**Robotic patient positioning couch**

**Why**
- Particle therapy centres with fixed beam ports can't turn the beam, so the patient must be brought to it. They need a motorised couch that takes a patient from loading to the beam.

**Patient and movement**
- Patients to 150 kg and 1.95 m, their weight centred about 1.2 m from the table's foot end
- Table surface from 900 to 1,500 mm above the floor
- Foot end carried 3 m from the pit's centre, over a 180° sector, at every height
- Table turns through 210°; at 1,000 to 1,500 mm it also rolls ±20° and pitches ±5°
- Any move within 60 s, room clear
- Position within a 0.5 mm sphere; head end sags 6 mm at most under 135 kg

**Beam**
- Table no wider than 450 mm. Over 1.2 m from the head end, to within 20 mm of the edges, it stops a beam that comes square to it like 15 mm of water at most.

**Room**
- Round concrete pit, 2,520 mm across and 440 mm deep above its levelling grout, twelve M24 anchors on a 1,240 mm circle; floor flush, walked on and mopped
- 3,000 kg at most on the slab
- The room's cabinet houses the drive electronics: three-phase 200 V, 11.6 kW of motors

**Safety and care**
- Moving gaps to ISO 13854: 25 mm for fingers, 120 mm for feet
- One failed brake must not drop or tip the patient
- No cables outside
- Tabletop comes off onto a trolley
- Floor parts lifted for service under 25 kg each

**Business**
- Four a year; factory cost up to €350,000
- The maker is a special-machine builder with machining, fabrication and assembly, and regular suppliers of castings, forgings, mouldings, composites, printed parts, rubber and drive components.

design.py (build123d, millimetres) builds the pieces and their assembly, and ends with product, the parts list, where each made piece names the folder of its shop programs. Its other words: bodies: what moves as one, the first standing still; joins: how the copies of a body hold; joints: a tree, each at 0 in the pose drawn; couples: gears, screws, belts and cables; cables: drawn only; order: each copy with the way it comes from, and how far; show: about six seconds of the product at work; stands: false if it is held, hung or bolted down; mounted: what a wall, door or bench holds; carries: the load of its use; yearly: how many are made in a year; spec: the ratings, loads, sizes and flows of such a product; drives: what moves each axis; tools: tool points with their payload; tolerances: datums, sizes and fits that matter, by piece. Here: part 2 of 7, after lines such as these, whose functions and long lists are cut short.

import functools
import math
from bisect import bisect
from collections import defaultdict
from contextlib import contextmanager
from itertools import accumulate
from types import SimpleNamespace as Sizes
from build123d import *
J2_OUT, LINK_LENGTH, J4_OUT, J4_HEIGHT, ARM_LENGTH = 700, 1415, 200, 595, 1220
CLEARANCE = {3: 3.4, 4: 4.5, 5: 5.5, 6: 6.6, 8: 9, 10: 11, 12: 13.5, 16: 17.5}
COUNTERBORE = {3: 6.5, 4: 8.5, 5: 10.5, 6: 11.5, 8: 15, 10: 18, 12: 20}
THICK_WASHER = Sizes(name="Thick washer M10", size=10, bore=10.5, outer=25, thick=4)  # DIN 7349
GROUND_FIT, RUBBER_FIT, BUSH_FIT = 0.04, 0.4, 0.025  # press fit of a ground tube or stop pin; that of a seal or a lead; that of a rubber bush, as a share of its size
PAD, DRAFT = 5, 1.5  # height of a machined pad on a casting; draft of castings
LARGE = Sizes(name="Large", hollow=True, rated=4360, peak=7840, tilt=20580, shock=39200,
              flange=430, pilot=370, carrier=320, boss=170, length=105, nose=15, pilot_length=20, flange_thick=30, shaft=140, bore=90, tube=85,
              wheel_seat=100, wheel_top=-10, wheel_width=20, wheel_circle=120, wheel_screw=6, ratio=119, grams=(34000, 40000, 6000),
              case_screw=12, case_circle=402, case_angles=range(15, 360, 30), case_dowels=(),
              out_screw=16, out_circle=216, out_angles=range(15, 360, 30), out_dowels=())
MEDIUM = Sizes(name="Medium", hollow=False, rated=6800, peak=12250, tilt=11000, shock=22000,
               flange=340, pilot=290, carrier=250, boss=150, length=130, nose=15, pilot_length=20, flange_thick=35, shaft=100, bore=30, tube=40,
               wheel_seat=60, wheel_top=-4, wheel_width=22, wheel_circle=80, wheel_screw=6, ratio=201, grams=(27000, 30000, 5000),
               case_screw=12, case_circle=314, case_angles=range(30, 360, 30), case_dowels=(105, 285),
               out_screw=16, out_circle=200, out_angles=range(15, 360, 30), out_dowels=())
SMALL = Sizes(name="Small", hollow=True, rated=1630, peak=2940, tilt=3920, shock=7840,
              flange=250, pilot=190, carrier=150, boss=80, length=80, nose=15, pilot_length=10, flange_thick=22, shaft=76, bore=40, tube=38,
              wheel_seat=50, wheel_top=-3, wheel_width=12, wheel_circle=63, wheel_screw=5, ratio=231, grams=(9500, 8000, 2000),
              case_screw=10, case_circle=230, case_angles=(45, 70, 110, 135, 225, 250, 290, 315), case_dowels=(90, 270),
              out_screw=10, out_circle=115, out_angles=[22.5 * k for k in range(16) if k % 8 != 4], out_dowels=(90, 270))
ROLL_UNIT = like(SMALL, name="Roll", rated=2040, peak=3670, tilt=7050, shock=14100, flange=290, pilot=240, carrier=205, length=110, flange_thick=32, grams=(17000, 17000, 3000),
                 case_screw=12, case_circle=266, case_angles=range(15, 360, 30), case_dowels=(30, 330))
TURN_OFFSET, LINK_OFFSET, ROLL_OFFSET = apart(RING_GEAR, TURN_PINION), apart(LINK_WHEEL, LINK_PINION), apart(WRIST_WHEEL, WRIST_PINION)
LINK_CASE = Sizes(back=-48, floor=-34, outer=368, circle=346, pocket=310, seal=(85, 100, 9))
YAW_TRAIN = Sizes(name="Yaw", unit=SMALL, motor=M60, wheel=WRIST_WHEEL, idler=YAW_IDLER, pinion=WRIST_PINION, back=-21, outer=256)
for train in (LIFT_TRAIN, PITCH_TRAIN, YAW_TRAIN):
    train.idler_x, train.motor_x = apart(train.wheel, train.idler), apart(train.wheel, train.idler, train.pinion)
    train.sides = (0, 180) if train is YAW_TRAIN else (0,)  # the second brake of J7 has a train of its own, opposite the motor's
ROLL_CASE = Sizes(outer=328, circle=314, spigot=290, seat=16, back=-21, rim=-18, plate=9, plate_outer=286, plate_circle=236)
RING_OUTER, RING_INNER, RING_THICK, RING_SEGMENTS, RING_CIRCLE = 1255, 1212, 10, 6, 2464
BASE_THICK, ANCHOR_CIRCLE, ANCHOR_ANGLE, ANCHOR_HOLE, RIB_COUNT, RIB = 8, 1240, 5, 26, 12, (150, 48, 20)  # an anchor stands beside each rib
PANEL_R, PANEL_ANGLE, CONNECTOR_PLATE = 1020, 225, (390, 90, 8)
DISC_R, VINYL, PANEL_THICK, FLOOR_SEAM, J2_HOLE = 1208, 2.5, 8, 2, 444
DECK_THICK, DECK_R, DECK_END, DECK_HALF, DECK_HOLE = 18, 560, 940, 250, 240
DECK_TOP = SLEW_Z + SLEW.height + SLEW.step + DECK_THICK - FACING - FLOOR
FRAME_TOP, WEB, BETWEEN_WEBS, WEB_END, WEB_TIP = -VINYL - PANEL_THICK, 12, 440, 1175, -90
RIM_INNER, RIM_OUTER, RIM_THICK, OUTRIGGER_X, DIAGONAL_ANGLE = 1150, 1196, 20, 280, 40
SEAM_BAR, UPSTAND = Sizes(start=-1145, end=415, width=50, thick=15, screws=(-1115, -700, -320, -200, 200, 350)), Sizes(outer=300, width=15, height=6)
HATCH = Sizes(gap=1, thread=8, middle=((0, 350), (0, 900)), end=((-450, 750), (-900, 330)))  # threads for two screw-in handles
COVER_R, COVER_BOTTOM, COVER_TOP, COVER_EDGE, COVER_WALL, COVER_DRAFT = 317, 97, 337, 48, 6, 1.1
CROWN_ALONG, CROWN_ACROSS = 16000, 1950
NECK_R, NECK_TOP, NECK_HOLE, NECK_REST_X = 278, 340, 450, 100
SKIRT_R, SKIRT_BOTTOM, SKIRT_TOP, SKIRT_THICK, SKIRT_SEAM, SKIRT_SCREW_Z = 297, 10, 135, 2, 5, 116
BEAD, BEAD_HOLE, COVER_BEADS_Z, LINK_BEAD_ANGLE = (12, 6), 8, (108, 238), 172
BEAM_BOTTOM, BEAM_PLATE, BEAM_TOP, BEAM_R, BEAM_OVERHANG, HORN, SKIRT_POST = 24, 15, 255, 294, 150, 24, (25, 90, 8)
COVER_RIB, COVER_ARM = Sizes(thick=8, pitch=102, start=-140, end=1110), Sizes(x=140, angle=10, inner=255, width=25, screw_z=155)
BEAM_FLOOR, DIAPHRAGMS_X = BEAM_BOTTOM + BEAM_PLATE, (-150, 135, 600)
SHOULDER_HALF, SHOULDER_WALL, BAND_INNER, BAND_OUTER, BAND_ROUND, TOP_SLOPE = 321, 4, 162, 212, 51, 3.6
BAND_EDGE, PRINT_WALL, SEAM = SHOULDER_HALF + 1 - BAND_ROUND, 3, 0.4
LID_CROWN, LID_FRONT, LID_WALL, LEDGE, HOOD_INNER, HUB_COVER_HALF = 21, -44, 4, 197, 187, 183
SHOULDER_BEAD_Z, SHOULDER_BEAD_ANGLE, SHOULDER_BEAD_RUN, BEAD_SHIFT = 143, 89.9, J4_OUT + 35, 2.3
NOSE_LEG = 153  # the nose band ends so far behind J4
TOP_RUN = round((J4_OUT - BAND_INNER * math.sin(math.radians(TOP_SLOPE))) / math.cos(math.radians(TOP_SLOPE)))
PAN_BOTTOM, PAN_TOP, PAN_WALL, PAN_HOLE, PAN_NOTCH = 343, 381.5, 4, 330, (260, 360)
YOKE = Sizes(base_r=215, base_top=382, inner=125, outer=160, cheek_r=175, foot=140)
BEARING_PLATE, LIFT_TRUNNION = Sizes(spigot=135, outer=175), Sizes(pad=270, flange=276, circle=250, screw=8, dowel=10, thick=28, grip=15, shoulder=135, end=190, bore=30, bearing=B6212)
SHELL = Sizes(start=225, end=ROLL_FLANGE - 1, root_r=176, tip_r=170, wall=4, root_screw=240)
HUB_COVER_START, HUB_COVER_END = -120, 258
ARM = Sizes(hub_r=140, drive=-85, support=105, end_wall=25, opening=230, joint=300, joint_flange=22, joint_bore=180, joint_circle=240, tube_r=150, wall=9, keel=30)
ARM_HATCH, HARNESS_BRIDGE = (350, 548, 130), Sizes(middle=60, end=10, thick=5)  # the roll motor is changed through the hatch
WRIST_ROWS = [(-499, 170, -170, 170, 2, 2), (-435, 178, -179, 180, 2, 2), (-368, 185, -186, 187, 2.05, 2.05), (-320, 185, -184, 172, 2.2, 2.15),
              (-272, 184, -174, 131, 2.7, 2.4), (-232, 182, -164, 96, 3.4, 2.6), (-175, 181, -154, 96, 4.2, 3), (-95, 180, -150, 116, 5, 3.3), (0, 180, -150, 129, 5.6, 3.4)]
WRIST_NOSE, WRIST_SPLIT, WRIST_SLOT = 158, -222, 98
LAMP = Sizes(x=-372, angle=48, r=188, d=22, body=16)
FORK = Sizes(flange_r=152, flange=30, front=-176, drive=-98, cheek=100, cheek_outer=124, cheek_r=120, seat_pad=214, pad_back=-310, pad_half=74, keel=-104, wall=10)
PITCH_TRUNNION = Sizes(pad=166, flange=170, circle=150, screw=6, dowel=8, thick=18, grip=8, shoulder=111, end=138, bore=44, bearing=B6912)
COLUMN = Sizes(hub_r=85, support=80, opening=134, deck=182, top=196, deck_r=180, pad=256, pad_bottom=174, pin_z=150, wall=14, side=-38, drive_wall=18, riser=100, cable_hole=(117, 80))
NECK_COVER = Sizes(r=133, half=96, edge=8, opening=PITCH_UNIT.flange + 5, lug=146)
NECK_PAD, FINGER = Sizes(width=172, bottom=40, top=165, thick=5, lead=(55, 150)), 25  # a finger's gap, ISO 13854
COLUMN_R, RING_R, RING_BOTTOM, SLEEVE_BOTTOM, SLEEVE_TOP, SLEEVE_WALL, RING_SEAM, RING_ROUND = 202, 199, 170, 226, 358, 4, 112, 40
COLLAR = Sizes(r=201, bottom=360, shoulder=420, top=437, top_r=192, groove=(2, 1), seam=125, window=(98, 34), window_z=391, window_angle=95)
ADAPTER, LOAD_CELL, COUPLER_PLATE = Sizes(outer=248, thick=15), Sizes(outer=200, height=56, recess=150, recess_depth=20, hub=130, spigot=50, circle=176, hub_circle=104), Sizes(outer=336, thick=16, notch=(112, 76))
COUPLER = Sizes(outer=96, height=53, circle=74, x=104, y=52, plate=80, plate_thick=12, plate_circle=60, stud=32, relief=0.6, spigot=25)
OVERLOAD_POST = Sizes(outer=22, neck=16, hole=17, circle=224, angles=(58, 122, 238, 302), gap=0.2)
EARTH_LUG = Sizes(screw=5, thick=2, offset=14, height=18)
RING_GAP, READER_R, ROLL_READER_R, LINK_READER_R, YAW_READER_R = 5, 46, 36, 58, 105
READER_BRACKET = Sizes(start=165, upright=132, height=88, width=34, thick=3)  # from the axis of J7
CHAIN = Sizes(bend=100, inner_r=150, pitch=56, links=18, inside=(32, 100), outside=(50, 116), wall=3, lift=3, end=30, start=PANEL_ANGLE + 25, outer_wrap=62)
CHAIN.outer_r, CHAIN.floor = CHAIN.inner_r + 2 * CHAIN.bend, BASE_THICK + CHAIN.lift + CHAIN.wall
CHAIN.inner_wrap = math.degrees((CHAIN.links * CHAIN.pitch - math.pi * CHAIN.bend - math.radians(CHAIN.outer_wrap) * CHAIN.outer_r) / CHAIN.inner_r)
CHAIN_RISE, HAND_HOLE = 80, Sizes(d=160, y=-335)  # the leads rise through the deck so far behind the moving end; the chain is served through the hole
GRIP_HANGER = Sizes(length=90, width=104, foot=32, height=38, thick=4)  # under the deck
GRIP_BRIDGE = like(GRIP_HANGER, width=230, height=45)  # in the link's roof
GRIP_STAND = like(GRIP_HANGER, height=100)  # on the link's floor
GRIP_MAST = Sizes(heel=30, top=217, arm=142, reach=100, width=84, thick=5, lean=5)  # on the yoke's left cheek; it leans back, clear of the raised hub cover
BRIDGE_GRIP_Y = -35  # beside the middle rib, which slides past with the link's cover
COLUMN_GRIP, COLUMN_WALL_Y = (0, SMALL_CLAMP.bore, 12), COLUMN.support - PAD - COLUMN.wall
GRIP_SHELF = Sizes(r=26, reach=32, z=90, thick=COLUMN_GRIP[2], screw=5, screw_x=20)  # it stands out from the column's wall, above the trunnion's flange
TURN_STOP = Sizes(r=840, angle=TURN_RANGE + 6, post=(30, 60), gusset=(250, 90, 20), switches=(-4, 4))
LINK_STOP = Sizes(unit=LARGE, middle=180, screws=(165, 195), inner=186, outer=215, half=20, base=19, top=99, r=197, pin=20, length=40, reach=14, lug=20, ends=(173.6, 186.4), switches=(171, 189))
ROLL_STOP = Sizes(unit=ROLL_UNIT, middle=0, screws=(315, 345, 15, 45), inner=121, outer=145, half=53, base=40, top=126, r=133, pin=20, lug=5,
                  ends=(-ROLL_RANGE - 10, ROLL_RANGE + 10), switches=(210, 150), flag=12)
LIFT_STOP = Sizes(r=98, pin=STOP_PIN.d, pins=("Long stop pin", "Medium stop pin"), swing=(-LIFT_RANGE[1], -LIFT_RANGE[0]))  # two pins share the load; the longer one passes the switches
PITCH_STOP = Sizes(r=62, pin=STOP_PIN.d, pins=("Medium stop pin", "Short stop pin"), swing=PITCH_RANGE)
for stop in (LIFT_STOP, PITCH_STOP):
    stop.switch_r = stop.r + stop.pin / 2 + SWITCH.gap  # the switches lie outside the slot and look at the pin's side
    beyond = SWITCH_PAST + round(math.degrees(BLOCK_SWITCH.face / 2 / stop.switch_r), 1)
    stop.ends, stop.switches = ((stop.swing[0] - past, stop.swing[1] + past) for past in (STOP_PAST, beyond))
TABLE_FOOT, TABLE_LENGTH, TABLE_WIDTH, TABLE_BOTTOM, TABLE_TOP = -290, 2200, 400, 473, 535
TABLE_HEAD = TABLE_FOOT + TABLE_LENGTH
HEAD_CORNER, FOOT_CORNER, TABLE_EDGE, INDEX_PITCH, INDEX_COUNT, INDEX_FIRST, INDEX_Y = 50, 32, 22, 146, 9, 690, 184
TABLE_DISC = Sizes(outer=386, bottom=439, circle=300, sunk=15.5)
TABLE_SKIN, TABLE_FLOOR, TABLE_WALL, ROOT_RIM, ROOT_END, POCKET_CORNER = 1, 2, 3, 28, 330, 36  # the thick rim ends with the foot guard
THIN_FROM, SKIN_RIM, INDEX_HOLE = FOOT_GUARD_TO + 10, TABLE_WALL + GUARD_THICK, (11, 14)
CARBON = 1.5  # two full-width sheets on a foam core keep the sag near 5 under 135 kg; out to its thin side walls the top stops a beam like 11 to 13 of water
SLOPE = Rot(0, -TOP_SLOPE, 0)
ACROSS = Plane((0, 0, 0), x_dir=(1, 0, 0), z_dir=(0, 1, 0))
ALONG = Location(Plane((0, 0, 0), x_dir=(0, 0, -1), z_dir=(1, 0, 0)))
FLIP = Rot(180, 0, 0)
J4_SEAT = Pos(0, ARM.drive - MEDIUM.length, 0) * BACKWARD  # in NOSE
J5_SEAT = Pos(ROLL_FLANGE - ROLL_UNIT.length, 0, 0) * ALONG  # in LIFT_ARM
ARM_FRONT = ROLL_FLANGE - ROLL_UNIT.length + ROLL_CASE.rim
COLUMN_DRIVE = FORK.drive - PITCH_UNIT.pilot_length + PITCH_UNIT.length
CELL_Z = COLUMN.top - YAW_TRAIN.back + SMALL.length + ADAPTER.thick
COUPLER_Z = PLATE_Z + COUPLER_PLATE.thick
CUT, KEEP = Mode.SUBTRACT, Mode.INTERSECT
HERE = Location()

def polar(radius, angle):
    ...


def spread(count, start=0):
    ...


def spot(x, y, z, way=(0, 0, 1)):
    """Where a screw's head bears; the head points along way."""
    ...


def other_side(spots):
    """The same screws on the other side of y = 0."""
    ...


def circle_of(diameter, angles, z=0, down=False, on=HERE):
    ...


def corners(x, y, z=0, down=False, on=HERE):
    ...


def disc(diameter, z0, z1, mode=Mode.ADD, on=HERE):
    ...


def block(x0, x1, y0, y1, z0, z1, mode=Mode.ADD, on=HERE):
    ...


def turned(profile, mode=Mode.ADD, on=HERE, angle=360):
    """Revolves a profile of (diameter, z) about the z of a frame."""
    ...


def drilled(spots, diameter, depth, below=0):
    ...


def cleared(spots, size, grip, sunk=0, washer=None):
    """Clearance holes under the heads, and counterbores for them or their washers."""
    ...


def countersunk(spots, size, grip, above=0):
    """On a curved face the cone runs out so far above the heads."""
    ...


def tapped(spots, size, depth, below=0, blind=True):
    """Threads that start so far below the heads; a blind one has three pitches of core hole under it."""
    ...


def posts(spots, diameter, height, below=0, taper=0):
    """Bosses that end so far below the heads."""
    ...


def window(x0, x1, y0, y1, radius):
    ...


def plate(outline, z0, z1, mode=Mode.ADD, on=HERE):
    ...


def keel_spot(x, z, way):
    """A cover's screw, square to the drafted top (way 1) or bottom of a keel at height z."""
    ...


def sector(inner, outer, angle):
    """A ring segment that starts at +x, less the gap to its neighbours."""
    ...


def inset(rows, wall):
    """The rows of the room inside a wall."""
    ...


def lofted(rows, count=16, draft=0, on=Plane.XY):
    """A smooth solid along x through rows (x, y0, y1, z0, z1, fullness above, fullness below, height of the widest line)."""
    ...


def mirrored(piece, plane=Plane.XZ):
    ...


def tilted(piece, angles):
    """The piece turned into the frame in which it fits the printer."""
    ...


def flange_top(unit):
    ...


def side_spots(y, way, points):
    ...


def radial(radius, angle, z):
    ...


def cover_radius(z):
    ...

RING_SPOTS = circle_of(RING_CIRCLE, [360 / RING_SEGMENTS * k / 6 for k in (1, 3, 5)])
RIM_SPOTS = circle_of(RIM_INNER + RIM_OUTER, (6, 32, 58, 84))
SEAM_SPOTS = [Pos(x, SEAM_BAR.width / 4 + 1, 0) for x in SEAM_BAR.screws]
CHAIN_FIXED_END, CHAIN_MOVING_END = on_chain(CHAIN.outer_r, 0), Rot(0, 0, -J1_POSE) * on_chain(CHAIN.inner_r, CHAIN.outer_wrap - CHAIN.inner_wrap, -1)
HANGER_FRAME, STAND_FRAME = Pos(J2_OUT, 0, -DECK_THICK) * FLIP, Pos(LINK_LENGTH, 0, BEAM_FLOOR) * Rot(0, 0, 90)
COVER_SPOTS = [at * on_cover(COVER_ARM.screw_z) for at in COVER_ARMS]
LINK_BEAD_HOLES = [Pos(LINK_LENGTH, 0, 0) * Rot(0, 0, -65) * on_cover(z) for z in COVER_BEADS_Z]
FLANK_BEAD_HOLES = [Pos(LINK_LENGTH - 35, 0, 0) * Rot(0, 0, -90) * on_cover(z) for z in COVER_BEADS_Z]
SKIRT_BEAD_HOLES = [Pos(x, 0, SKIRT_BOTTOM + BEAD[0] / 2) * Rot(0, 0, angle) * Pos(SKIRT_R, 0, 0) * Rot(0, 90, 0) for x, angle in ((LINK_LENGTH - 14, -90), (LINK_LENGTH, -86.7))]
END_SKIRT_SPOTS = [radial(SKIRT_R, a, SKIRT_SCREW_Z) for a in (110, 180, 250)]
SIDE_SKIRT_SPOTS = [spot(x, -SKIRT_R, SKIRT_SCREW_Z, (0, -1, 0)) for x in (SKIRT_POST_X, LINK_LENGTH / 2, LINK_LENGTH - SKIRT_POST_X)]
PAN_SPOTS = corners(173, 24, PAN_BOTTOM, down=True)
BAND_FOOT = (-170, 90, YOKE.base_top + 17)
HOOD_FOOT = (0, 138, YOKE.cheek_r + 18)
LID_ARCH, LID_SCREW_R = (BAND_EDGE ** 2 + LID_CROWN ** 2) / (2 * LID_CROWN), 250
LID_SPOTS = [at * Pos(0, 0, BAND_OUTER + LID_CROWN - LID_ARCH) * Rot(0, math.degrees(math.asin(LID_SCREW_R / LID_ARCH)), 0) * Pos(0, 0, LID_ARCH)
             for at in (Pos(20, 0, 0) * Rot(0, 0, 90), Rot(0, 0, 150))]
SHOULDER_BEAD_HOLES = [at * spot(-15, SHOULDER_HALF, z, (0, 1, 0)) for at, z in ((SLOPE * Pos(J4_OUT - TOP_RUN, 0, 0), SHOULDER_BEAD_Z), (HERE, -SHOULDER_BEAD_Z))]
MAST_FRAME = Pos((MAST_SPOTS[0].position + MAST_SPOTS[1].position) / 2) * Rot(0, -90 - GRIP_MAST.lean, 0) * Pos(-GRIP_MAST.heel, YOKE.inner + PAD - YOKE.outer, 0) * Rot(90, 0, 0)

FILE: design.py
# The faces on which the grips' flanges lie: z points away from the length that flexes, and x to the side where the harness bends off.
J1_GRIP = Pos(*tuple((CHAIN_MOVING_END * Pos(CHAIN.end + CHAIN_RISE, 0, 0)).position)[:2], 0)
J2_LOWER_GRIP = HANGER_FRAME * Pos(0, 0, GRIP_HANGER.height) * Rot(0, 0, 90)
J2_UPPER_GRIP = Pos(0, BRIDGE_GRIP_Y, BEAM_TOP + 2 * GRIP_BRIDGE.thick - GRIP_BRIDGE.height)
J3_LOWER_GRIP = STAND_FRAME * Pos(0, 0, GRIP_STAND.height - GRIP_STAND.thick) * Rot(0, 0, 90) * FLIP
J3_UPPER_GRIP = MAST_FRAME * Pos(GRIP_MAST.heel + GRIP_MAST.top, 0, GRIP_MAST.reach) * ALONG * Rot(0, 0, 60)
J6_GRIP = Pos(0, COLUMN_WALL_Y - GRIP_SHELF.reach, GRIP_SHELF.z + GRIP_SHELF.thick / 2)
SHELF_SPOTS = side_spots(COLUMN.support - PAD, 1, [(way * GRIP_SHELF.screw_x, GRIP_SHELF.z) for way in (-1, 1)])
SUPPORT = Location(ACROSS)
PLATE_SPOTS = circle_of(MEDIUM.case_circle, spread(6), BEARING_PLATE.outer, on=SUPPORT)
LIFT_TRUNNION_SPOTS = circle_of(LIFT_TRUNNION.circle, spread(6, 30), ARM.support + LIFT_TRUNNION.grip, on=SUPPORT)
PITCH_TRUNNION_SPOTS = circle_of(PITCH_TRUNNION.circle, spread(6, 30), COLUMN.support + PITCH_TRUNNION.grip, on=SUPPORT)
PLATE_DOWELS = circle_of(MEDIUM.case_circle, (30, 150, 210, 330), YOKE.outer, on=SUPPORT)  # spring pins take the blow of a stop off the screws, and give way to the spigot
LIFT_TRUNNION_DOWELS = circle_of(LIFT_TRUNNION.circle, (60, 120, 240, 300), ARM.support, on=SUPPORT)
PITCH_TRUNNION_DOWELS = circle_of(PITCH_TRUNNION.circle, (60, 120, 240, 300), COLUMN.support, on=SUPPORT)
TURN_STOP.face, LINK_STOP.face, ROLL_STOP.face = Pos(0, 0, -DECK_THICK) * FLIP, Pos(0, 0, flange_top(LARGE) + LINK_STOP.base), Pos(0, 0, flange_top(ROLL_UNIT))  # what the switches stand on
LIFT_STOP.face, PITCH_STOP.face = SUPPORT * Pos(0, 0, BEARING_PLATE.outer), SUPPORT * Pos(0, 0, FORK.cheek_outer)
LINK_PIN, ROLL_FLAG = Pos(LINK_STOP.r, 0, LARGE.length) * FLIP, Pos(-ROLL_STOP.r, 0, ROLL_UNIT.length) * FLIP
LIFT_CASE_PINS = [J4_SEAT * s for s in circle_of(MEDIUM.case_circle, MEDIUM.case_dowels, flange_top(MEDIUM), down=True)]
LINK_READER = Pos(0, 0, LINK_CASE.back) * FLIP * Rot(0, 0, 90) * Pos(LINK_READER_R, 0, 0)
YAW_BRACKET = Pos(0, READER_BRACKET.start, COLUMN.top) * Rot(0, 0, -90)
YAW_READER, BRACKET_SPOTS = Pos(0, YAW_READER_R, COLUMN.top + READER_BRACKET.height) * Rot(0, 0, 90), [Pos(12, y, READER_BRACKET.thick) for y in (-9, 9)]
LIFT_READER = SUPPORT * Rot(0, 0, 180) * Pos(READER_R, 0, BEARING_PLATE.outer)
PITCH_READER = SUPPORT * Rot(0, 0, 270) * Pos(READER_R, 0, FORK.cheek_outer)
ROLL_BACK = ROLL_CASE.back - ROLL_CASE.plate
ROLL_READER = Pos(0, 0, ROLL_BACK) * FLIP * Rot(0, 0, 90) * Pos(ROLL_READER_R, 0, 0)
ROLL_MOTOR, ROLL_BRAKE_FRAME = Pos(ROLL_OFFSET, 0, ROLL_BACK) * Rot(0, 0, 90), Pos(-ROLL_OFFSET, 0, ROLL_BACK) * Rot(0, 0, 90)
ROLL_PLATE_SPOTS = circle_of(ROLL_CASE.plate_circle, spread(6, 30), ROLL_BACK, down=True)
ROLL_DOWELS = circle_of(ROLL_CASE.plate_circle, (60, 240), ROLL_CASE.back, down=True)
ROLL_CABLE_HOLE = Pos(*polar(ROLL_UNIT.case_circle / 2, 120), flange_top(ROLL_UNIT))  # a spare dowel hole of the reducer
ROLL_CASE_SPOTS = circle_of(ROLL_CASE.circle, spread(12, 15), ROLL_UNIT.pilot_length)
ARM_JOINT = Pos(ARM.joint, 0, 0) * ALONG
JOINT_SPOTS = circle_of(ARM.joint_circle, spread(12, 15), ARM.joint_flange, on=ARM_JOINT)
BRIDGE = ARM_JOINT * Rot(0, 0, 15) * Pos(0, 0, ARM.joint_flange + THICK_WASHER.thick)  # on two washers, clear of the cored face
BRIDGE_SPOTS = circle_of(ARM.joint_circle, (0, 180), HARNESS_BRIDGE.thick)
JOINT_DOWELS = circle_of(ARM.joint_circle, (90, 270), on=ARM_JOINT)
JOINT_CLAMPS = circle_of(200, spread(6), ARM.joint_flange + 2, on=ARM_JOINT)
ARM_END_CLAMPS = [spot(-100, y, z, (1, 0, 0)) for y, z in ((-50, 10), (-10, 66), (30, 66), (70, 10))]
FORK_CLAMPS = side_spots(FORK.cheek_outer + 1, 1, [(x, way * 42) for x in (-385, -135) for way in (-1, 1)])
HUB_KEELS = (130, 146)
FEED_RIB = Sizes(start=160, half=12, faces=(128, 125))  # inside, from each front keel and post to the flange that feeds it
HUB_TOP_SPOTS = [keel_spot(-72, HUB_KEELS[0], 1), keel_spot(180, HUB_KEELS[1], 1)]
HUB_BOTTOM_SPOTS = [keel_spot(180, -HUB_KEELS[1], -1), *other_side([keel_spot(180, -HUB_KEELS[1], -1)])]
CHEEK_HOLES = [(-188 - 21 * k, z) for k in range(6) for z in (-60, 60)]
CHEEK_DOWEL_HOLES = (CHEEK_HOLES[3], CHEEK_HOLES[8])
CHEEK_GRIP = 18
CHEEK_SPOTS = side_spots(FORK.drive - CHEEK_GRIP, -1, [hole for hole in CHEEK_HOLES if hole not in CHEEK_DOWEL_HOLES])
CHEEK_DOWELS = side_spots(FORK.drive, -1, CHEEK_DOWEL_HOLES)
FORK_BOARD = Location(Plane((-400, 116, 0), x_dir=(1, 0, 0), z_dir=(0, 1, 0)))
FORK_WINDOW_X = -290
SLEEVE_SPOTS = [keel_spot(x, FORK.keel, -1) for x in (-400, -290)]
SHELL_SPOTS = [keel_spot(-200, FORK.keel, -1), spot(0, 110, -FORK.cheek_r - 4, (0, 0, -1))]
YAW_DOWELS = circle_of(SMALL.case_circle, spread(2, sum(SMALL.case_angles[:2]) / 2), YAW_TRAIN.back)  # they place the gear case on the deck, and end inside it
YAW_BRAKE_FRAME = Pos(-YAW_TRAIN.motor_x, 0, SMALL.pilot_length) * FLIP * Rot(0, 0, -90)
COLUMN_CABLE_HOLES = [Pos(way * COLUMN.cable_hole[0], COLUMN.cable_hole[1], COLUMN.top) for way in (1, -1)]
SLIP_RING_PIN, NECK_PAD_HOLE = spot(0, COLUMN.support - PAD, COLUMN.pin_z, (0, 1, 0)), spot(-NECK_COVER.r, *NECK_PAD.lead, (-1, 0, 0))
NECK_COVER_SPOTS = [spot(x, 0, COLUMN.deck - 4, (0, 0, -1)) for x in (-NECK_COVER.lug, NECK_COVER.lug)]
RING_HALF_SPOTS = circle_of(300, (125, 255), COLUMN.deck - 4, down=True)
COLUMN_SLEEVE_SPOTS = [radial(COLUMN_R, a, SLEEVE_BOTTOM + 11) for a in (230, 310)]
CELL_SPOTS = circle_of(LOAD_CELL.circle, spread(8, 22.5), CELL_Z + LOAD_CELL.height - 14)
CELL_HUB_SPOTS = circle_of(LOAD_CELL.hub_circle, spread(12, 15), COUPLER_Z - 9)
OVERLOAD_SPOTS = circle_of(OVERLOAD_POST.circle, OVERLOAD_POST.angles, CELL_Z)
COUPLER_FRAMES = corners(COUPLER.x, COUPLER.y, COUPLER_Z)
COUPLER_SPOTS = circle_of(COUPLER.circle, spread(4, 45), COUPLER.height - 10)
STUD_SPOTS = circle_of(COUPLER.plate_circle, spread(3), COUPLER.height + 7, down=True)
COUPLER_BOARD = Pos(0, -112, COUPLER_Z)
COLLAR_SPOTS = circle_of(312, (62, 120, 232, 305), COUPLER_Z + 4)
TABLE_DISC_SPOTS = circle_of(TABLE_DISC.circle, (50, 90, 130, 230, 270, 310), TABLE_DISC.bottom + TABLE_DISC.sunk, down=True)
EARTH = {  # each link's own earth point, on bare metal
    "pit": Rot(0, 0, PANEL_ANGLE) * Pos(930, 100, BASE_THICK), "turntable": Pos(160, -10, DECK_TOP), "link": Pos(960, 20, BEAM_FLOOR), "shoulder": Pos(-160, -15, YOKE.base_top),
    "arm": J5_SEAT * Pos(*polar(ROLL_CASE.plate_circle / 2, 300), ROLL_BACK) * FLIP * Rot(0, 0, 180), "wrist": PITCH_STOP.face * Pos(*polar(66, 108), 0) * Rot(0, 0, 180),
    "column": SUPPORT * Pos(-EARTH_LUG.offset, 0, COLUMN_DRIVE + COLUMN.drive_wall), "table": Pos(0, 92, COUPLER_Z) * Rot(0, 0, -90)}


def earth_thread(body, frame=HERE, thick=0):
    """The thread for a link's earth lug, in a piece that lies at that frame; through it, if its thickness is given."""
    tapped([frame.inverse() * EARTH[body]], EARTH_LUG.screw, thick or 9.5, blind=not thick)


def shell_radius(x):
    return SHELL.root_r + (SHELL.tip_r - SHELL.root_r) * (x - SHELL.start) / (SHELL.end - SHELL.start)


ARM_SHELL_SPOTS = [spot(SHELL.root_screw, shell_radius(SHELL.root_screw), 0, (0, 1, 0)),
                   spot(ARM_FRONT - 12, *polar(shell_radius(ARM_FRONT - 12), -60), (0, *polar(1, -60)))]


# ================================================================ floor
def make_floor_ring():
    with BuildPart() as ring:
        extrude(sector(RING_INNER, RING_OUTER, 360 / RING_SEGMENTS), -RING_THICK, dir=(0, 0, 1))
        countersunk(RING_SPOTS, 4, RING_THICK)
    return ring.part

def floor_outline():
    """Half of the turntable's floor, open round J2."""
    with BuildSketch() as outline:
        Circle(DISC_R)
        split(bisect_by=Plane.XZ.offset(-FLOOR_SEAM / 2), keep=Keep.BOTTOM)
        with Locations((J2_OUT, 0)):
            Circle(J2_HOLE / 2, mode=CUT)
    return outline.sketch


PANEL_SPOTS = [Rot(0, 0, a) * s for a in (0, 90) for s in RIM_SPOTS] + SEAM_SPOTS


def floor_panel(x0, x1, handles=()):
    """A length of the floor's half; the lengths meet on the outriggers, under the covering."""
    with BuildPart() as panel:
        extrude(floor_outline(), -PANEL_THICK, dir=(0, 0, 1))
        block(x0 + HATCH.gap / 2, x1 - HATCH.gap / 2, 0, DISC_R + 1, -PANEL_THICK, 0, KEEP)
        countersunk([s for s in PANEL_SPOTS if x0 < s.position.X < x1], 6, PANEL_THICK)
        if handles:
            tapped([Pos(x, y, 0) for x, y in handles], HATCH.thread, PANEL_THICK, blind=False)
    return panel.part


@functools.cache
def make_floor_panel_left():
    return floor_panel(OUTRIGGER_X, DISC_R + 1)


def make_floor_panel_right():
    return mirrored(make_floor_panel_left())


# With the link turned outward and the covering rolled back, four hatches of 17 kg at most lift straight out: the middle ones over the
# junction board and the lubricator, the end ones over the drives of J1 and, with J1 turned there, the connectors.
def make_middle_hatch():
    return floor_panel(-OUTRIGGER_X, OUTRIGGER_X, HATCH.middle)


@functools.cache
def make_end_hatch_left():
    return floor_panel(-DISC_R - 1, -OUTRIGGER_X, HATCH.end)


def make_end_hatch_right():
    return mirrored(make_end_hatch_left())


def make_floor_covering():
    with BuildPart() as covering:
        extrude(floor_outline(), -VINYL, dir=(0, 0, 1))
    return covering.part


def make_upstand():
    with BuildPart() as upstand:  # the dark ring under the skirt's round end; keeps mop water out of the opening round J2
        plate(sector(UPSTAND.outer - UPSTAND.width, UPSTAND.outer, 180), 0, UPSTAND.height)
    return upstand.part


def seam_seal(x0, x1):
    with BuildPart() as seal:  # squeezed between the panels
        block(x0, x1, -(FLOOR_SEAM + RUBBER_FIT) / 2, (FLOOR_SEAM + RUBBER_FIT) / 2, FRAME_TOP, 0)
    return seal.part


def make_long_seam_seal():
    return seam_seal(-DISC_R, J2_OUT - J2_HOLE / 2)


def make_short_seam_seal():
    return seam_seal(J2_OUT + J2_HOLE / 2, DISC_R)


# ================================================================ covers of the low link
@functools.cache
def link_body(wall=0, below=0):
    """The link's outside, or with a wall its room: drafted sides, a crown both ways, and the neck."""
    lean = math.tan(math.radians(COVER_DRAFT))
    with BuildPart() as body:
        with BuildSketch(Plane.XY.offset(COVER_BOTTOM - below)):
            with Locations((LINK_LENGTH / 2, 0)):
                SlotCenterToCenter(LINK_LENGTH, 2 * (COVER_R - wall + below * lean))
        extrude(amount=300, taper=COVER_DRAFT)
        with Locations((LINK_LENGTH / 2, 0, COVER_TOP - CROWN_ALONG)):
            Torus(CROWN_ALONG - CROWN_ACROSS, CROWN_ACROSS - wall, rotation=(90, 0, 0), mode=KEEP)
        fillet([e for e in body.edges() if e.bounding_box().min.Z > BEAM_TOP], COVER_EDGE - wall)
        with BuildPart(mode=Mode.ADD) as neck:
            turned([(0, 200), (2 * (NECK_R - wall + 4), 200), (2 * (NECK_R - wall), NECK_TOP - wall), (0, NECK_TOP - wall)], on=Pos(LINK_LENGTH, 0, 0))
            fillet(neck.edges().sort_by(Axis.Z)[-1], 16 - wall)
        fillet([e for e in body.edges(Select.NEW) if e.geom_type == GeomType.BSPLINE], 10 + wall)
    return body.part


@functools.cache
def link_skin():
    with BuildPart() as cover:
        add(link_body())
        add(link_body(COVER_WALL, 10), mode=CUT)
        disc(NECK_HOLE, NECK_TOP - 20, NECK_TOP + 1, CUT, Pos(LINK_LENGTH, 0, 0))
        drilled(COVER_SPOTS, CLEARANCE[5], COVER_WALL + 2, -1)  # within reach in every pose
        drilled(LINK_BEAD_HOLES + FLANK_BEAD_HOLES, BEAD_HOLE, COVER_WALL + 2, -1)
    return cover.part


def link_length(way):
    with BuildPart() as cover:  # parted at the neck, so that each length slides out from under the shoulder
        add(link_skin())
        split(bisect_by=Plane((LINK_LENGTH + way * SEAM / 2, 0, 0), z_dir=(way, 0, 0)))
    return cover.part


def make_link_cover():
    return link_length(-1)


def make_link_tail_cover():
    return link_length(1)


def cover_rib(place):
    """Bonded under the crown, so many pitches from its middle. The ribs stand on the beam's roof and bear whoever steps on the link."""
    edge = place * COVER_RIB.pitch + COVER_RIB.thick / 2
    with BuildPart() as rib:
        with BuildSketch():
            with Locations((LINK_LENGTH / 2, COVER_TOP - CROWN_ALONG)):
                Circle(CROWN_ALONG - CROWN_ACROSS + math.sqrt((CROWN_ACROSS - COVER_WALL) ** 2 - edge ** 2))
            with Locations((COVER_RIB.start, BEAM_TOP)):
                Rectangle(COVER_RIB.end - COVER_RIB.start, COVER_TOP, align=Align.MIN, mode=KEEP)
        extrude(amount=COVER_RIB.thick / 2, both=True)
    return rib.part


def make_middle_cover_rib():
    return cover_rib(0)


def make_inner_cover_rib():
    return cover_rib(1)


def make_outer_cover_rib():
    return cover_rib(2)


def make_skirt_end():
    with BuildPart() as skirt:
        with Locations(Pos(0, 0, SKIRT_BOTTOM) * Rot(0, 0, 90 + SKIRT_SEAM + 0.3)):
            band = sector(SKIRT_R - SKIRT_THICK, SKIRT_R, 180 - 2 * SKIRT_SEAM - 0.6)
            add(extrude(band, SKIRT_TOP - SKIRT_BOTTOM, dir=(0, 0, 1), mode=Mode.PRIVATE))
        drilled(END_SKIRT_SPOTS, CLEARANCE[5], SKIRT_THICK + 2, -1)
    return skirt.part


def make_skirt_side():
    with BuildPart() as skirt:
        with BuildSketch(Plane.XY.offset(SKIRT_BOTTOM)):
            with Locations((LINK_LENGTH / 2, 0)):
                SlotCenterToCenter(LINK_LENGTH, 2 * SKIRT_R)
                SlotCenterToCenter(LINK_LENGTH, 2 * (SKIRT_R - SKIRT_THICK), mode=CUT)
            x, y = polar(2 * SKIRT_R, -90 - SKIRT_SEAM)
            Polygon((0, 0), (x, y), (LINK_LENGTH - x, y), (LINK_LENGTH, 0), align=None, mode=KEEP)
        extrude(amount=SKIRT_TOP - SKIRT_BOTTOM)
        cleared(SIDE_SKIRT_SPOTS, 5, SKIRT_THICK)
        drilled(SKIRT_BEAD_HOLES, BEAD_HOLE, SKIRT_THICK + 2, -1)  # the strips cover them
    return skirt.part


def bead(radius, angle, straight=0):
    """A half-round safety strip, which opens both channels of the limit loop when touched, on a wall of that radius: from +y round toward -x, after a straight."""
    with BuildPart() as strip:
        with BuildSketch(Plane.YZ) as profile:
            with Locations((radius, 0)):
                Circle(BEAD[0] / 2)
                Rectangle(BEAD[1], BEAD[0], align=(Align.MIN, Align.CENTER), mode=KEEP)
        revolve(profile.sketch, Axis.Z, angle)
        if straight:
            extrude(profile.sketch, straight, dir=(1, 0, 0))
    return strip.part


def make_link_bead_lower():
    return bead(cover_radius(COVER_BEADS_Z[0] - BEAD[0] / 2), LINK_BEAD_ANGLE)


def make_link_bead_upper():
    return bead(cover_radius(COVER_BEADS_Z[1] - BEAD[0] / 2), LINK_BEAD_ANGLE)


def flank_bead(radius):
    """A strip along one flank of the link, round its end at J2 and back along the other flank."""
    half = bead(radius, 90, LINK_LENGTH - 2)
    other = mirrored(half)
    with BuildPart() as strip:
        add(half)
        add(other)
    return strip.part


def make_flank_bead_lower():
    return flank_bead(cover_radius(COVER_BEADS_Z[0] - BEAD[0] / 2))


def make_flank_bead_upper():
    return flank_bead(cover_radius(COVER_BEADS_Z[1] - BEAD[0] / 2))


def make_skirt_bead():
    return flank_bead(SKIRT_R)


def make_skirt_tail_bead():
    return bead(SKIRT_R, 178)


# ================================================================ covers of the shoulder; J4 is the origin of the nose bands, walls and hoods
@functools.cache
def pan_body(wall=0, above=0):
    lean = math.tan(math.radians(3))
    with BuildPart() as body:
        top_r, floor = NECK_R - wall, PAN_BOTTOM + wall
        turned([(0, floor), (2 * (top_r - (PAN_TOP - floor) * lean), floor), (2 * (top_r + above * lean), PAN_TOP + above), (0, PAN_TOP + above)])
        fillet(body.edges().sort_by(Axis.Z)[0], 12 - wall)
    return body.part


def make_neck_pan():
    with BuildPart() as pan:
        add(pan_body())
        add(pan_body(PAN_WALL, 10), mode=CUT)
        disc(PAN_HOLE, PAN_BOTTOM, PAN_TOP, CUT)
        block(0, 300, -PAN_NOTCH[0] / 2, PAN_NOTCH[0] / 2, PAN_NOTCH[1], PAN_TOP, CUT)  # for the lowered arm
        cleared(PAN_SPOTS, 5, PAN_WALL)
        drilled([Pos(LINK_STOP.r, 0, PAN_BOTTOM + PAN_WALL)], LINK_STOP.pin + 2, PAN_WALL)
    return pan.part


def band_section(turn=HERE):
    """A quarter round from the side wall to the top, with a lip behind the wall and a ledge under the lid."""
    side, wall_in, centre_z = SHOULDER_HALF + 1, SHOULDER_HALF - SHOULDER_WALL, BAND_OUTER - BAND_ROUND
    inner_r, shelf = BAND_ROUND - PRINT_WALL, BAND_INNER + 6
    top = (BAND_EDGE + PRINT_WALL, centre_z + math.sqrt(inner_r ** 2 - PRINT_WALL ** 2))
    low = (BAND_EDGE + math.sqrt(inner_r ** 2 - (shelf - centre_z) ** 2), shelf)
    with BuildSketch(Plane(turn * Location(Plane.YZ))) as outline:
        with BuildLine():
            RadiusArc((side, BAND_INNER), (BAND_EDGE, BAND_OUTER), -BAND_ROUND)
            Polyline((BAND_EDGE, BAND_OUTER), (BAND_EDGE, LEDGE), (BAND_EDGE - 14, LEDGE), (BAND_EDGE - 14, LEDGE - PRINT_WALL), (top[0], LEDGE - PRINT_WALL), top)
            RadiusArc(top, low, inner_r)
            Polyline(low, (wall_in - PRINT_WALL, shelf), (wall_in - PRINT_WALL, BAND_INNER - 12), (wall_in, BAND_INNER - 12), (wall_in, BAND_INNER), (side, BAND_INNER))
        make_face()
    return outline.sketch


NOSE_LIE = (45, 0, 0)


@functools.cache
def nose_band():
    with BuildPart() as band:
        extrude(band_section(SLOPE), NOSE_LEG, dir=-Plane(SLOPE).x_dir)
        revolve(band_section(SLOPE), Axis.Y, 180 + TOP_SLOPE)
        extrude(band_section(Rot(0, 180, 0)), NOSE_LEG, dir=(-1, 0, 0))
    return band.part


def make_nose_band_left():
    return tilted(nose_band(), NOSE_LIE)


def make_nose_band_right():
    return mirrored(make_nose_band_left())


def make_upper_band_left():
    with BuildPart() as band:  # the band is printed in six lengths
        revolve(band_section(), Axis.Z, 89.95)
        extrude(band_section(), TOP_RUN - NOSE_LEG, dir=(1, 0, 0))
        for at in LID_SPOTS:  # posts for the lid's inserts
            outward = Pos(at.position.X, at.position.Y, 0) * Rot(0, 0, math.degrees(math.atan2(Axis(at).direction.Y, Axis(at).direction.X)))
            block(-11, 12, -8, 8, LEDGE - PRINT_WALL, LEDGE + 3, on=outward)
        posts(LID_SPOTS, 12, 13, LID_WALL)
        drilled(LID_SPOTS, 5, 10, LID_WALL)
    return band.part


def make_upper_band_right():
    return mirrored(make_upper_band_left())


@functools.cache
def make_lower_band_left():
    x, y, z = BAND_FOOT
    foot = Pos(x, y, z - J4_HEIGHT)
    with BuildPart() as band:
        revolve(band_section(Rot(0, 180, 0)), Axis.Z, 89.95)
        extrude(band_section(Rot(0, 180, 0)), J4_OUT - NOSE_LEG, dir=(1, 0, 0))
        toward = Rot(0, 0, math.degrees(math.atan2(y, x)))
        block(math.hypot(x, y) - 8, BAND_EDGE + 1, -12, 12, YOKE.base_top - J4_HEIGHT, z - J4_HEIGHT, on=toward)  # foot on the yoke
        cleared([foot], 5, z - YOKE.base_top)
    return band.part


def make_lower_band_right():
    return mirrored(make_lower_band_left())


@functools.cache
def make_shoulder_wall_left():
    with BuildPart() as wall:
        with BuildSketch(Plane.XY.offset(-BAND_INNER)):
            SlotCenterToCenter(2 * J4_OUT, 2 * SHOULDER_HALF)
            SlotCenterToCenter(2 * J4_OUT, 2 * (SHOULDER_HALF - SHOULDER_WALL), mode=CUT)
            split(bisect_by=Plane.XZ.offset(-SEAM / 2), keep=Keep.BOTTOM)
        extrude(amount=2 * BAND_INNER)
        radius, tail = BAND_INNER - SEAM, -J4_OUT - SHOULDER_HALF - 10
        start = polar(radius, 90 + TOP_SLOPE)
        with BuildSketch(Plane.XZ):
            with BuildLine():
                ThreePointArc(start, (radius, 0), (0, -radius))
                Polyline((0, -radius), (tail, -radius), (tail, start[1] + (tail - start[0]) * math.tan(math.radians(TOP_SLOPE))), start)
            make_face()
        extrude(amount=-2 * SHOULDER_HALF, mode=KEEP)
        drilled(SHOULDER_BEAD_HOLES, BEAD_HOLE, SHOULDER_WALL)
    return wall.part


def make_shoulder_wall_right():
    return mirrored(make_shoulder_wall_left())


def make_shoulder_bead():
    return bead(SHOULDER_HALF, SHOULDER_BEAD_ANGLE, SHOULDER_BEAD_RUN)


def crown(y0, y1, wall=0, floor=0, lower=0, turn=HERE):
    """What lies under the shoulder's crowned top between y0 and y1, across the arm."""
    top = [(y, BAND_OUTER + LID_CROWN - lower - LID_ARCH + math.sqrt((LID_ARCH - wall) ** 2 - y ** 2)) for y in (y0, (y0 + y1) / 2, y1)]
    with BuildSketch(Plane(turn * Location(Plane.YZ))) as outline:
        with BuildLine():
            ThreePointArc(*top)
            Polyline(top[2], (y1, floor), (y0, floor), top[0])
        make_face()
    return outline.sketch


@functools.cache
def lid_body(wall=0, past=0):
    """The lid about the centre of its round tail."""
    half, run = BAND_EDGE - 0.5 - wall, TOP_RUN + LID_FRONT + past
    with BuildPart() as body:
        revolve(crown(0, half + 2, wall, LEDGE - past), Axis.Z, 180)
        extrude(crown(-half - 2, half + 2, wall, LEDGE - past), run, dir=(1, 0, 0))
        with BuildSketch(Plane.XY.offset(LEDGE - past)):
            with Locations((run, 0)):
                SlotCenterToCenter(2 * run, 2 * (half + past * math.tan(math.radians(3))))
        extrude(amount=60, taper=3, mode=KEEP)
        rim = [e for e in body.edges() if e.bounding_box().size.Z < 0.1 and LEDGE + 3 < e.center().Z < BAND_OUTER + 3]
        fillet(rim, 6 - wall)
    return body.part


def make_shoulder_lid():
    with BuildPart() as lid:
        add(lid_body())
        add(lid_body(LID_WALL, 10), mode=CUT)
        countersunk([at * Rot(0, 0, 90) for at in LID_SPOTS + other_side(LID_SPOTS)], 4, LID_WALL + 1, 0.5)  # it takes a tool to open
    return lid.part


@functools.cache
def hood():
    """The fixed white nose between the band and the arm's hub cover."""
    x, y, z = HOOD_FOOT
    with BuildPart() as shell:
        for wall, mode in ((0, Mode.ADD), (PRINT_WALL, CUT)):
            y0, y1 = HOOD_INNER - wall, BAND_EDGE - wall
            with BuildPart(mode=mode):
                extrude(crown(y0, y1, wall, turn=SLOPE), -LID_FRONT - 1 + wall, dir=-Plane(SLOPE).x_dir)
                revolve(crown(y0, y1, wall, turn=SLOPE), Axis.Y, 180 + TOP_SLOPE)
                block(-60 - wall, 0, y0, y1, -BAND_OUTER + wall, 0)
                split(bisect_by=Plane.XY.offset(-BAND_OUTER + wall))
        disc(2 * LEDGE + 1, HOOD_INNER, BAND_EDGE, CUT, SUPPORT)
        block(-200, 0, HOOD_INNER, BAND_EDGE, -LEDGE - 0.5, LEDGE - 20, CUT)
        block(-100, 0, HOOD_INNER, BAND_EDGE, 0, LEDGE + 0.5, CUT, SLOPE)
        block(x - 12, x + 12, y - 9, HOOD_INNER + 20, YOKE.cheek_r, z)  # foot on the yoke
        block(x - 12, x + 12, HOOD_INNER, HOOD_INNER + 20, z, BAND_OUTER)
        extrude(Pos(x, 0, 0) * crown(HOOD_INNER, BAND_EDGE - PRINT_WALL / 2, PRINT_WALL / 2, LEDGE + 1), 12, both=True)  # a rib under the skin joins the foot to the rim
        cleared([Pos(x, y, z)], 5, z - YOKE.cheek_r)
    return shell.part


def hood_half(way):
    with BuildPart() as half:  # printed in two lengths
        add(hood())
        split(bisect_by=Plane((0, 0, way * SEAM / 4), z_dir=(0, 0, way)))
    return half.part


def make_hood_left():
    return hood_half(1)


def make_hood_right():
    return mirrored(hood_half(1))


def make_chin_left():
    return hood_half(-1)


def make_chin_right():
    return mirrored(hood_half(-1))


# ================================================================ covers of the arm
@functools.cache
def hub_body(wall=0):
    """The barrel round J4, which flares into the arm."""
    half = HUB_COVER_HALF - wall
    with BuildPart() as body:
        revolve(crown(-HUB_COVER_HALF - wall, HUB_COVER_HALF + wall, wall, lower=2), Axis.Y, 360)
        flare = [(65, 213), (140, 201), (205, 188), (HUB_COVER_END + wall, HUB_COVER_HALF)]
        add(lofted([(x, -half + 0.2, half - 0.2, -HUB_COVER_HALF + wall + 0.2, top - wall, 2, 2, 0) for x, top in flare], 8))
    return body.part


@functools.cache
def make_hub_cover_left():
    with BuildPart() as shell:  # printed in three parts
        add(hub_body())
        with BuildPart(mode=CUT):
            add(hub_body(PRINT_WALL))
            drilled(HUB_TOP_SPOTS, 16, 120, -116)
        disc(2 * LEDGE, YOKE.inner - 5, 200, CUT, SUPPORT)
        block(HUB_COVER_START, 300, SEAM / 4, 200, SEAM / 2, 300, KEEP)
        drilled(HUB_TOP_SPOTS, CLEARANCE[4], 5)
        drilled(HUB_TOP_SPOTS, COUNTERBORE[4], 120, -120)
    return shell.part


def make_hub_cover_right():
    return mirrored(make_hub_cover_left())


def make_hub_cover_lower():
    with BuildPart() as shell:
        add(hub_body())
        split(bisect_by=Plane.XY.offset(-HUB_COVER_HALF - 0.3))
        with BuildPart(mode=CUT):
            add(hub_body(PRINT_WALL))
            split(bisect_by=Plane.XY.offset(-HUB_COVER_HALF + PRINT_WALL - 0.3))
            drilled(HUB_BOTTOM_SPOTS, 16, 120, -116)
        for side in (FLIP, HERE):
            disc(2 * LEDGE, YOKE.inner - 5, 200, CUT, side * SUPPORT)
            block(-300, 140, YOKE.inner - 5, 200, -300, 300, CUT, side)  # clear of the yoke's cheeks
        block(-20, 300, -200, 200, -300, -SEAM / 2, KEEP)
        drilled(HUB_BOTTOM_SPOTS, CLEARANCE[4], 5)
        drilled(HUB_BOTTOM_SPOTS, COUNTERBORE[4], 120, -120)
    return shell.part


def shell_body(wall=0, past=0):
    with BuildPart() as body:
        ends = (SHELL.start - past, SHELL.end + past)
        turned([(0, ends[0]), *((2 * (shell_radius(x) - wall), x) for x in ends), (0, ends[1])], on=ALONG)
    return body.part


@functools.cache
def make_arm_shell_left():
    with BuildPart() as shell:
        add(shell_body())
        add(shell_body(SHELL.wall, 10), mode=CUT)
        split(bisect_by=ACROSS.offset(SEAM / 2))
        drilled(ARM_SHELL_SPOTS, CLEARANCE[4], SHELL.wall + 2, -1)
    return shell.part


def make_arm_shell_right():
    return mirrored(make_arm_shell_left())


# ================================================================ covers of the wrist
@functools.cache
def wrist_body(wall=0):
    """The forearm swells behind the seam, narrows to a waist and ends in round cheeks."""
    rows = inset([(x, -half, half, low, top, above, below, 0) for x, half, low, top, above, below in WRIST_ROWS], wall)
    rows[0] = (rows[0][0] - wall, *rows[0][1:])
    _, _, half, low, top, above, below, _ = rows[-1]
    for share in (0.97, 0.9, 0.8, 0.68, 0.55, 0.42, 0.3, 0.2):
        wide, fuller = half * share ** 0.25, share ** 2
        rows.append(((WRIST_NOSE - wall) * math.sqrt(1 - share ** 2), -wide, wide, low * share, top * share, 3.4 + (above - 3.4) * fuller, below, 0))
    return lofted(rows, 36)


@functools.cache
def wrist_skin():
    """The left half, with the posts for its screws."""
    spots = SLEEVE_SPOTS + SHELL_SPOTS
    with BuildPart() as skin:
        add(wrist_body())
        with BuildPart(mode=CUT):
            add(wrist_body(PRINT_WALL))
            drilled(spots, 16, 120, -116)
        split(bisect_by=ACROSS.offset(SEAM / 2))
        drilled(spots, CLEARANCE[4], 5)
        drilled(spots, COUNTERBORE[4], 120, -120)
    return skin.part


LAMP_SPOT = spot(LAMP.x, *polar(LAMP.r, LAMP.angle), (0, *polar(1, LAMP.angle)))


def sleeve_half():
    with BuildPart() as sleeve:  # the forearm's cover is printed in four parts
        add(wrist_skin())
        split(bisect_by=Plane.YZ.offset(WRIST_SPLIT - SEAM / 4), keep=Keep.BOTTOM)
    return sleeve.part


def make_forearm_sleeve_left():
    with BuildPart() as sleeve:
        add(sleeve_half())
        posts([LAMP_SPOT], LAMP.d + 2, 9)
        drilled([LAMP_SPOT], LAMP.body + 0.4, 20, -5)
    return sleeve.part


def make_forearm_sleeve_right():
    return mirrored(sleeve_half())


@functools.cache
def make_wrist_shell_left():
    with BuildPart() as shell:
        add(wrist_skin())
        split(bisect_by=Plane.YZ.offset(WRIST_SPLIT + SEAM / 4))
        disc(2 * (NECK_COVER.r + 3), -1, WRIST_SLOT, CUT, SUPPORT)  # the column swings in this slot
        block(-NECK_COVER.r - NECK_PAD.thick - FINGER, 300, -1, WRIST_SLOT, 0, 300, CUT, Rot(0, PITCH_STOP.ends[0], 0))  # a finger's gap stays, even on the stop
        block(0, 300, -1, WRIST_SLOT, -300, 300, CUT)
    return shell.part


def make_wrist_shell_right():
    return mirrored(make_wrist_shell_left())


def make_neck_cover():
    with BuildPart() as cover:
        for wall, mode in ((0, Mode.ADD), (PRINT_WALL, CUT)):
            with BuildPart(mode=mode) as body:
                with BuildSketch(Plane.XZ):
                    Circle(NECK_COVER.r - wall)
                    Rectangle(2 * (NECK_COVER.r - wall), COLUMN.deck + wall, align=(Align.CENTER, Align.MIN))
                extrude(amount=NECK_COVER.half - wall, both=True)
                fillet([e for e in body.edges() if abs(e.center().Y) > 1 and e.center().Z < COLUMN.deck - 1], NECK_COVER.edge - wall)
        disc(NECK_COVER.opening, -100, 100, CUT, SUPPORT)
        for turn in (0, 180):
            block(NECK_COVER.r - 1, NECK_COVER.lug + 8, -12, 12, COLUMN.deck - 4, COLUMN.deck, on=Rot(0, 0, turn))
        cleared(NECK_COVER_SPOTS, 4, 4)
        disc(COLUMN.pad + 2, COLUMN.pad_bottom - 1, COLUMN.deck, CUT)
        drilled([NECK_PAD_HOLE], BEAD_HOLE, PRINT_WALL)
    return cover.part


def make_neck_pad():
    """Opens the limit loop if a finger that reaches down the slot is pressed against the neck; J6 then runs on 1.5 at most."""
    with BuildPart() as pad:
        plate(window(-NECK_PAD.width / 2, NECK_PAD.width / 2, NECK_PAD.bottom, NECK_PAD.top, 8), -NECK_COVER.r - NECK_PAD.thick, -NECK_COVER.r, on=Location(Plane.YZ))
        fillet(pad.faces().sort_by(Axis.X)[0].edges(), 3)
    return pad.part


RING_LIE, COLLAR_LIE = (0, 0, 32 - RING_SEAM), (0, 0, 32 - COLLAR.seam)


def make_column_ring():
    """Half of the rounded ring under the sleeve."""
    lip_r, screw_spots = COLUMN_R - SLEEVE_WALL - SEAM, [Rot(0, 0, a) * s for s in COLUMN_SLEEVE_SPOTS for a in (0, 180)]
    with BuildPart() as ring:
        for wall, mode in ((0, Mode.ADD), (PRINT_WALL, CUT)):
            with BuildPart(mode=mode) as dish:
                disc(2 * (RING_R - wall), RING_BOTTOM + wall, SLEEVE_BOTTOM + wall)
                fillet(dish.edges().sort_by(Axis.Z)[0], RING_ROUND - wall)
        turned([(2 * lip_r - 7, SLEEVE_BOTTOM - 4), (2 * lip_r, SLEEVE_BOTTOM - 4), (2 * lip_r, SLEEVE_BOTTOM + 22), (2 * lip_r - 7, SLEEVE_BOTTOM + 22)])
        posts(screw_spots, 9, 11, SLEEVE_WALL + 0.1)
        posts(RING_HALF_SPOTS, 16, COLUMN.deck - RING_BOTTOM - 1, RING_BOTTOM + 5 - COLUMN.deck)
        with BuildSketch():
            RectangleRounded(2 * NECK_COVER.r + 1, 2 * NECK_COVER.half + 1, NECK_COVER.edge)
        extrude(amount=COLUMN.deck, mode=CUT)
        cleared(RING_HALF_SPOTS, 4, 4, 10)
        drilled(screw_spots, 2.2, 18)
        block(-250, 250, SEAM, 250, 0, 300, KEEP, Rot(0, 0, RING_SEAM))
    return tilted(ring.part, RING_LIE)


def make_column_sleeve():
    with BuildPart() as sleeve:
        with Locations(Pos(0, 0, SLEEVE_BOTTOM) * Rot(0, 0, 270)):
            add(extrude(sector(COLUMN_R - SLEEVE_WALL, COLUMN_R, 360), SLEEVE_TOP - SLEEVE_BOTTOM, dir=(0, 0, 1), mode=Mode.PRIVATE))
        drilled(COLUMN_SLEEVE_SPOTS, CLEARANCE[3], SLEEVE_WALL + 2, -1)
    return sleeve.part


WINDOW = Rot(0, 0, COLLAR.window_angle) * Location(Plane((COLLAR.r - 14, 0, COLLAR.window_z), x_dir=(0, 1, 0), z_dir=(1, 0, 0)))
SOCKET_STEM = Sizes(d=10, length=12, at=Pos(0, 8, 0))


@functools.cache
def collar():
    outer, top, wall = 2 * COLLAR.r, 2 * COLLAR.top_r, 2 * PRINT_WALL
    length, height = COLLAR.window
    with BuildPart() as ring:
        turned([(outer - wall, COLLAR.bottom), (outer, COLLAR.bottom), (outer, COLLAR.shoulder), (top, COLLAR.top), (top - 28, COLLAR.top),
                (top - 28, COLLAR.top - PRINT_WALL), (top - 4, COLLAR.top - PRINT_WALL), (outer - wall, COLLAR.shoulder - 1)])
        width, depth = COLLAR.groove  # sets the sloping top off from the band
        turned([(outer - 2 * depth, COLLAR.shoulder - width), (outer + 1, COLLAR.shoulder - width), (outer + 1, COLLAR.shoulder), (outer - 2 * depth, COLLAR.shoulder)], CUT)
        for s in COLLAR_SPOTS:  # feet on the coupler plate
            block(148, COLLAR.r - 1.5, -8, 8, COUPLER_Z, COUPLER_Z + 4, on=Rot(0, 0, math.degrees(math.atan2(s.position.Y, s.position.X))))
        cleared(COLLAR_SPOTS, 4, 4)
        with BuildPart(mode=Mode.ADD):  # recess for the sockets
            block(-length / 2 - 3, length / 2 + 3, -height / 2 - 3, height / 2 + 3, -3, 20, on=WINDOW)
            disc(outer - 2, 0, COLLAR.top, KEEP)
        block(-length / 2, length / 2, -height / 2, height / 2, 0, 30, CUT, WINDOW)
        disc(SOCKET_STEM.d + 0.4, -5, 0, CUT, WINDOW * SOCKET_STEM.at)
    return ring.part


def collar_half(side):
    with BuildPart() as half:  # printed in two halves
        add(collar())
        block(-250, 250, SEAM / 4, 250, 0, 500, KEEP, Rot(0, 0, COLLAR.seam + side))
    return tilted(half.part, COLLAR_LIE)


def make_collar_front():
    return collar_half(180)


def make_collar_rear():
    return collar_half(0)

# ================================================================ tabletop
def table_outline(inset_by=0):
    with BuildSketch() as outline:
        with Locations((TABLE_FOOT + TABLE_LENGTH / 2, 0)):
            Rectangle(TABLE_LENGTH - 2 * inset_by, TABLE_WIDTH - 2 * inset_by)
        fillet(outline.vertices().group_by(Axis.X)[-1], HEAD_CORNER - inset_by)
        fillet(outline.vertices().group_by(Axis.X)[0], FOOT_CORNER - inset_by)
    return outline.sketch


POCKET_FLOOR, SKIN_Z = TABLE_BOTTOM + TABLE_FLOOR, TABLE_TOP - TABLE_SKIN
CORE_BOTTOM, CORE_TOP = POCKET_FLOOR + CARBON, SKIN_Z - CARBON
INDEX_SPOTS = [Pos(INDEX_FIRST + k * INDEX_PITCH, y, TABLE_BOTTOM) * FLIP for k in range(INDEX_COUNT) for y in (-INDEX_Y, INDEX_Y)]


def root_pocket(play=0):
    """The room inside the thick rim, which runs on into the thin-walled one."""
    rim = ROOT_RIM + play
    return window(TABLE_FOOT + rim, THIN_FROM + 120, rim - TABLE_WIDTH / 2, TABLE_WIDTH / 2 - rim, POCKET_CORNER - play)


def thin_pocket(play=0):
    """The room along the treated length, with no rim or rib in the beam."""
    wall = TABLE_WALL + play
    return window(THIN_FROM + play, TABLE_HEAD - wall, wall - TABLE_WIDTH / 2, TABLE_WIDTH / 2 - wall, HEAD_CORNER - wall)
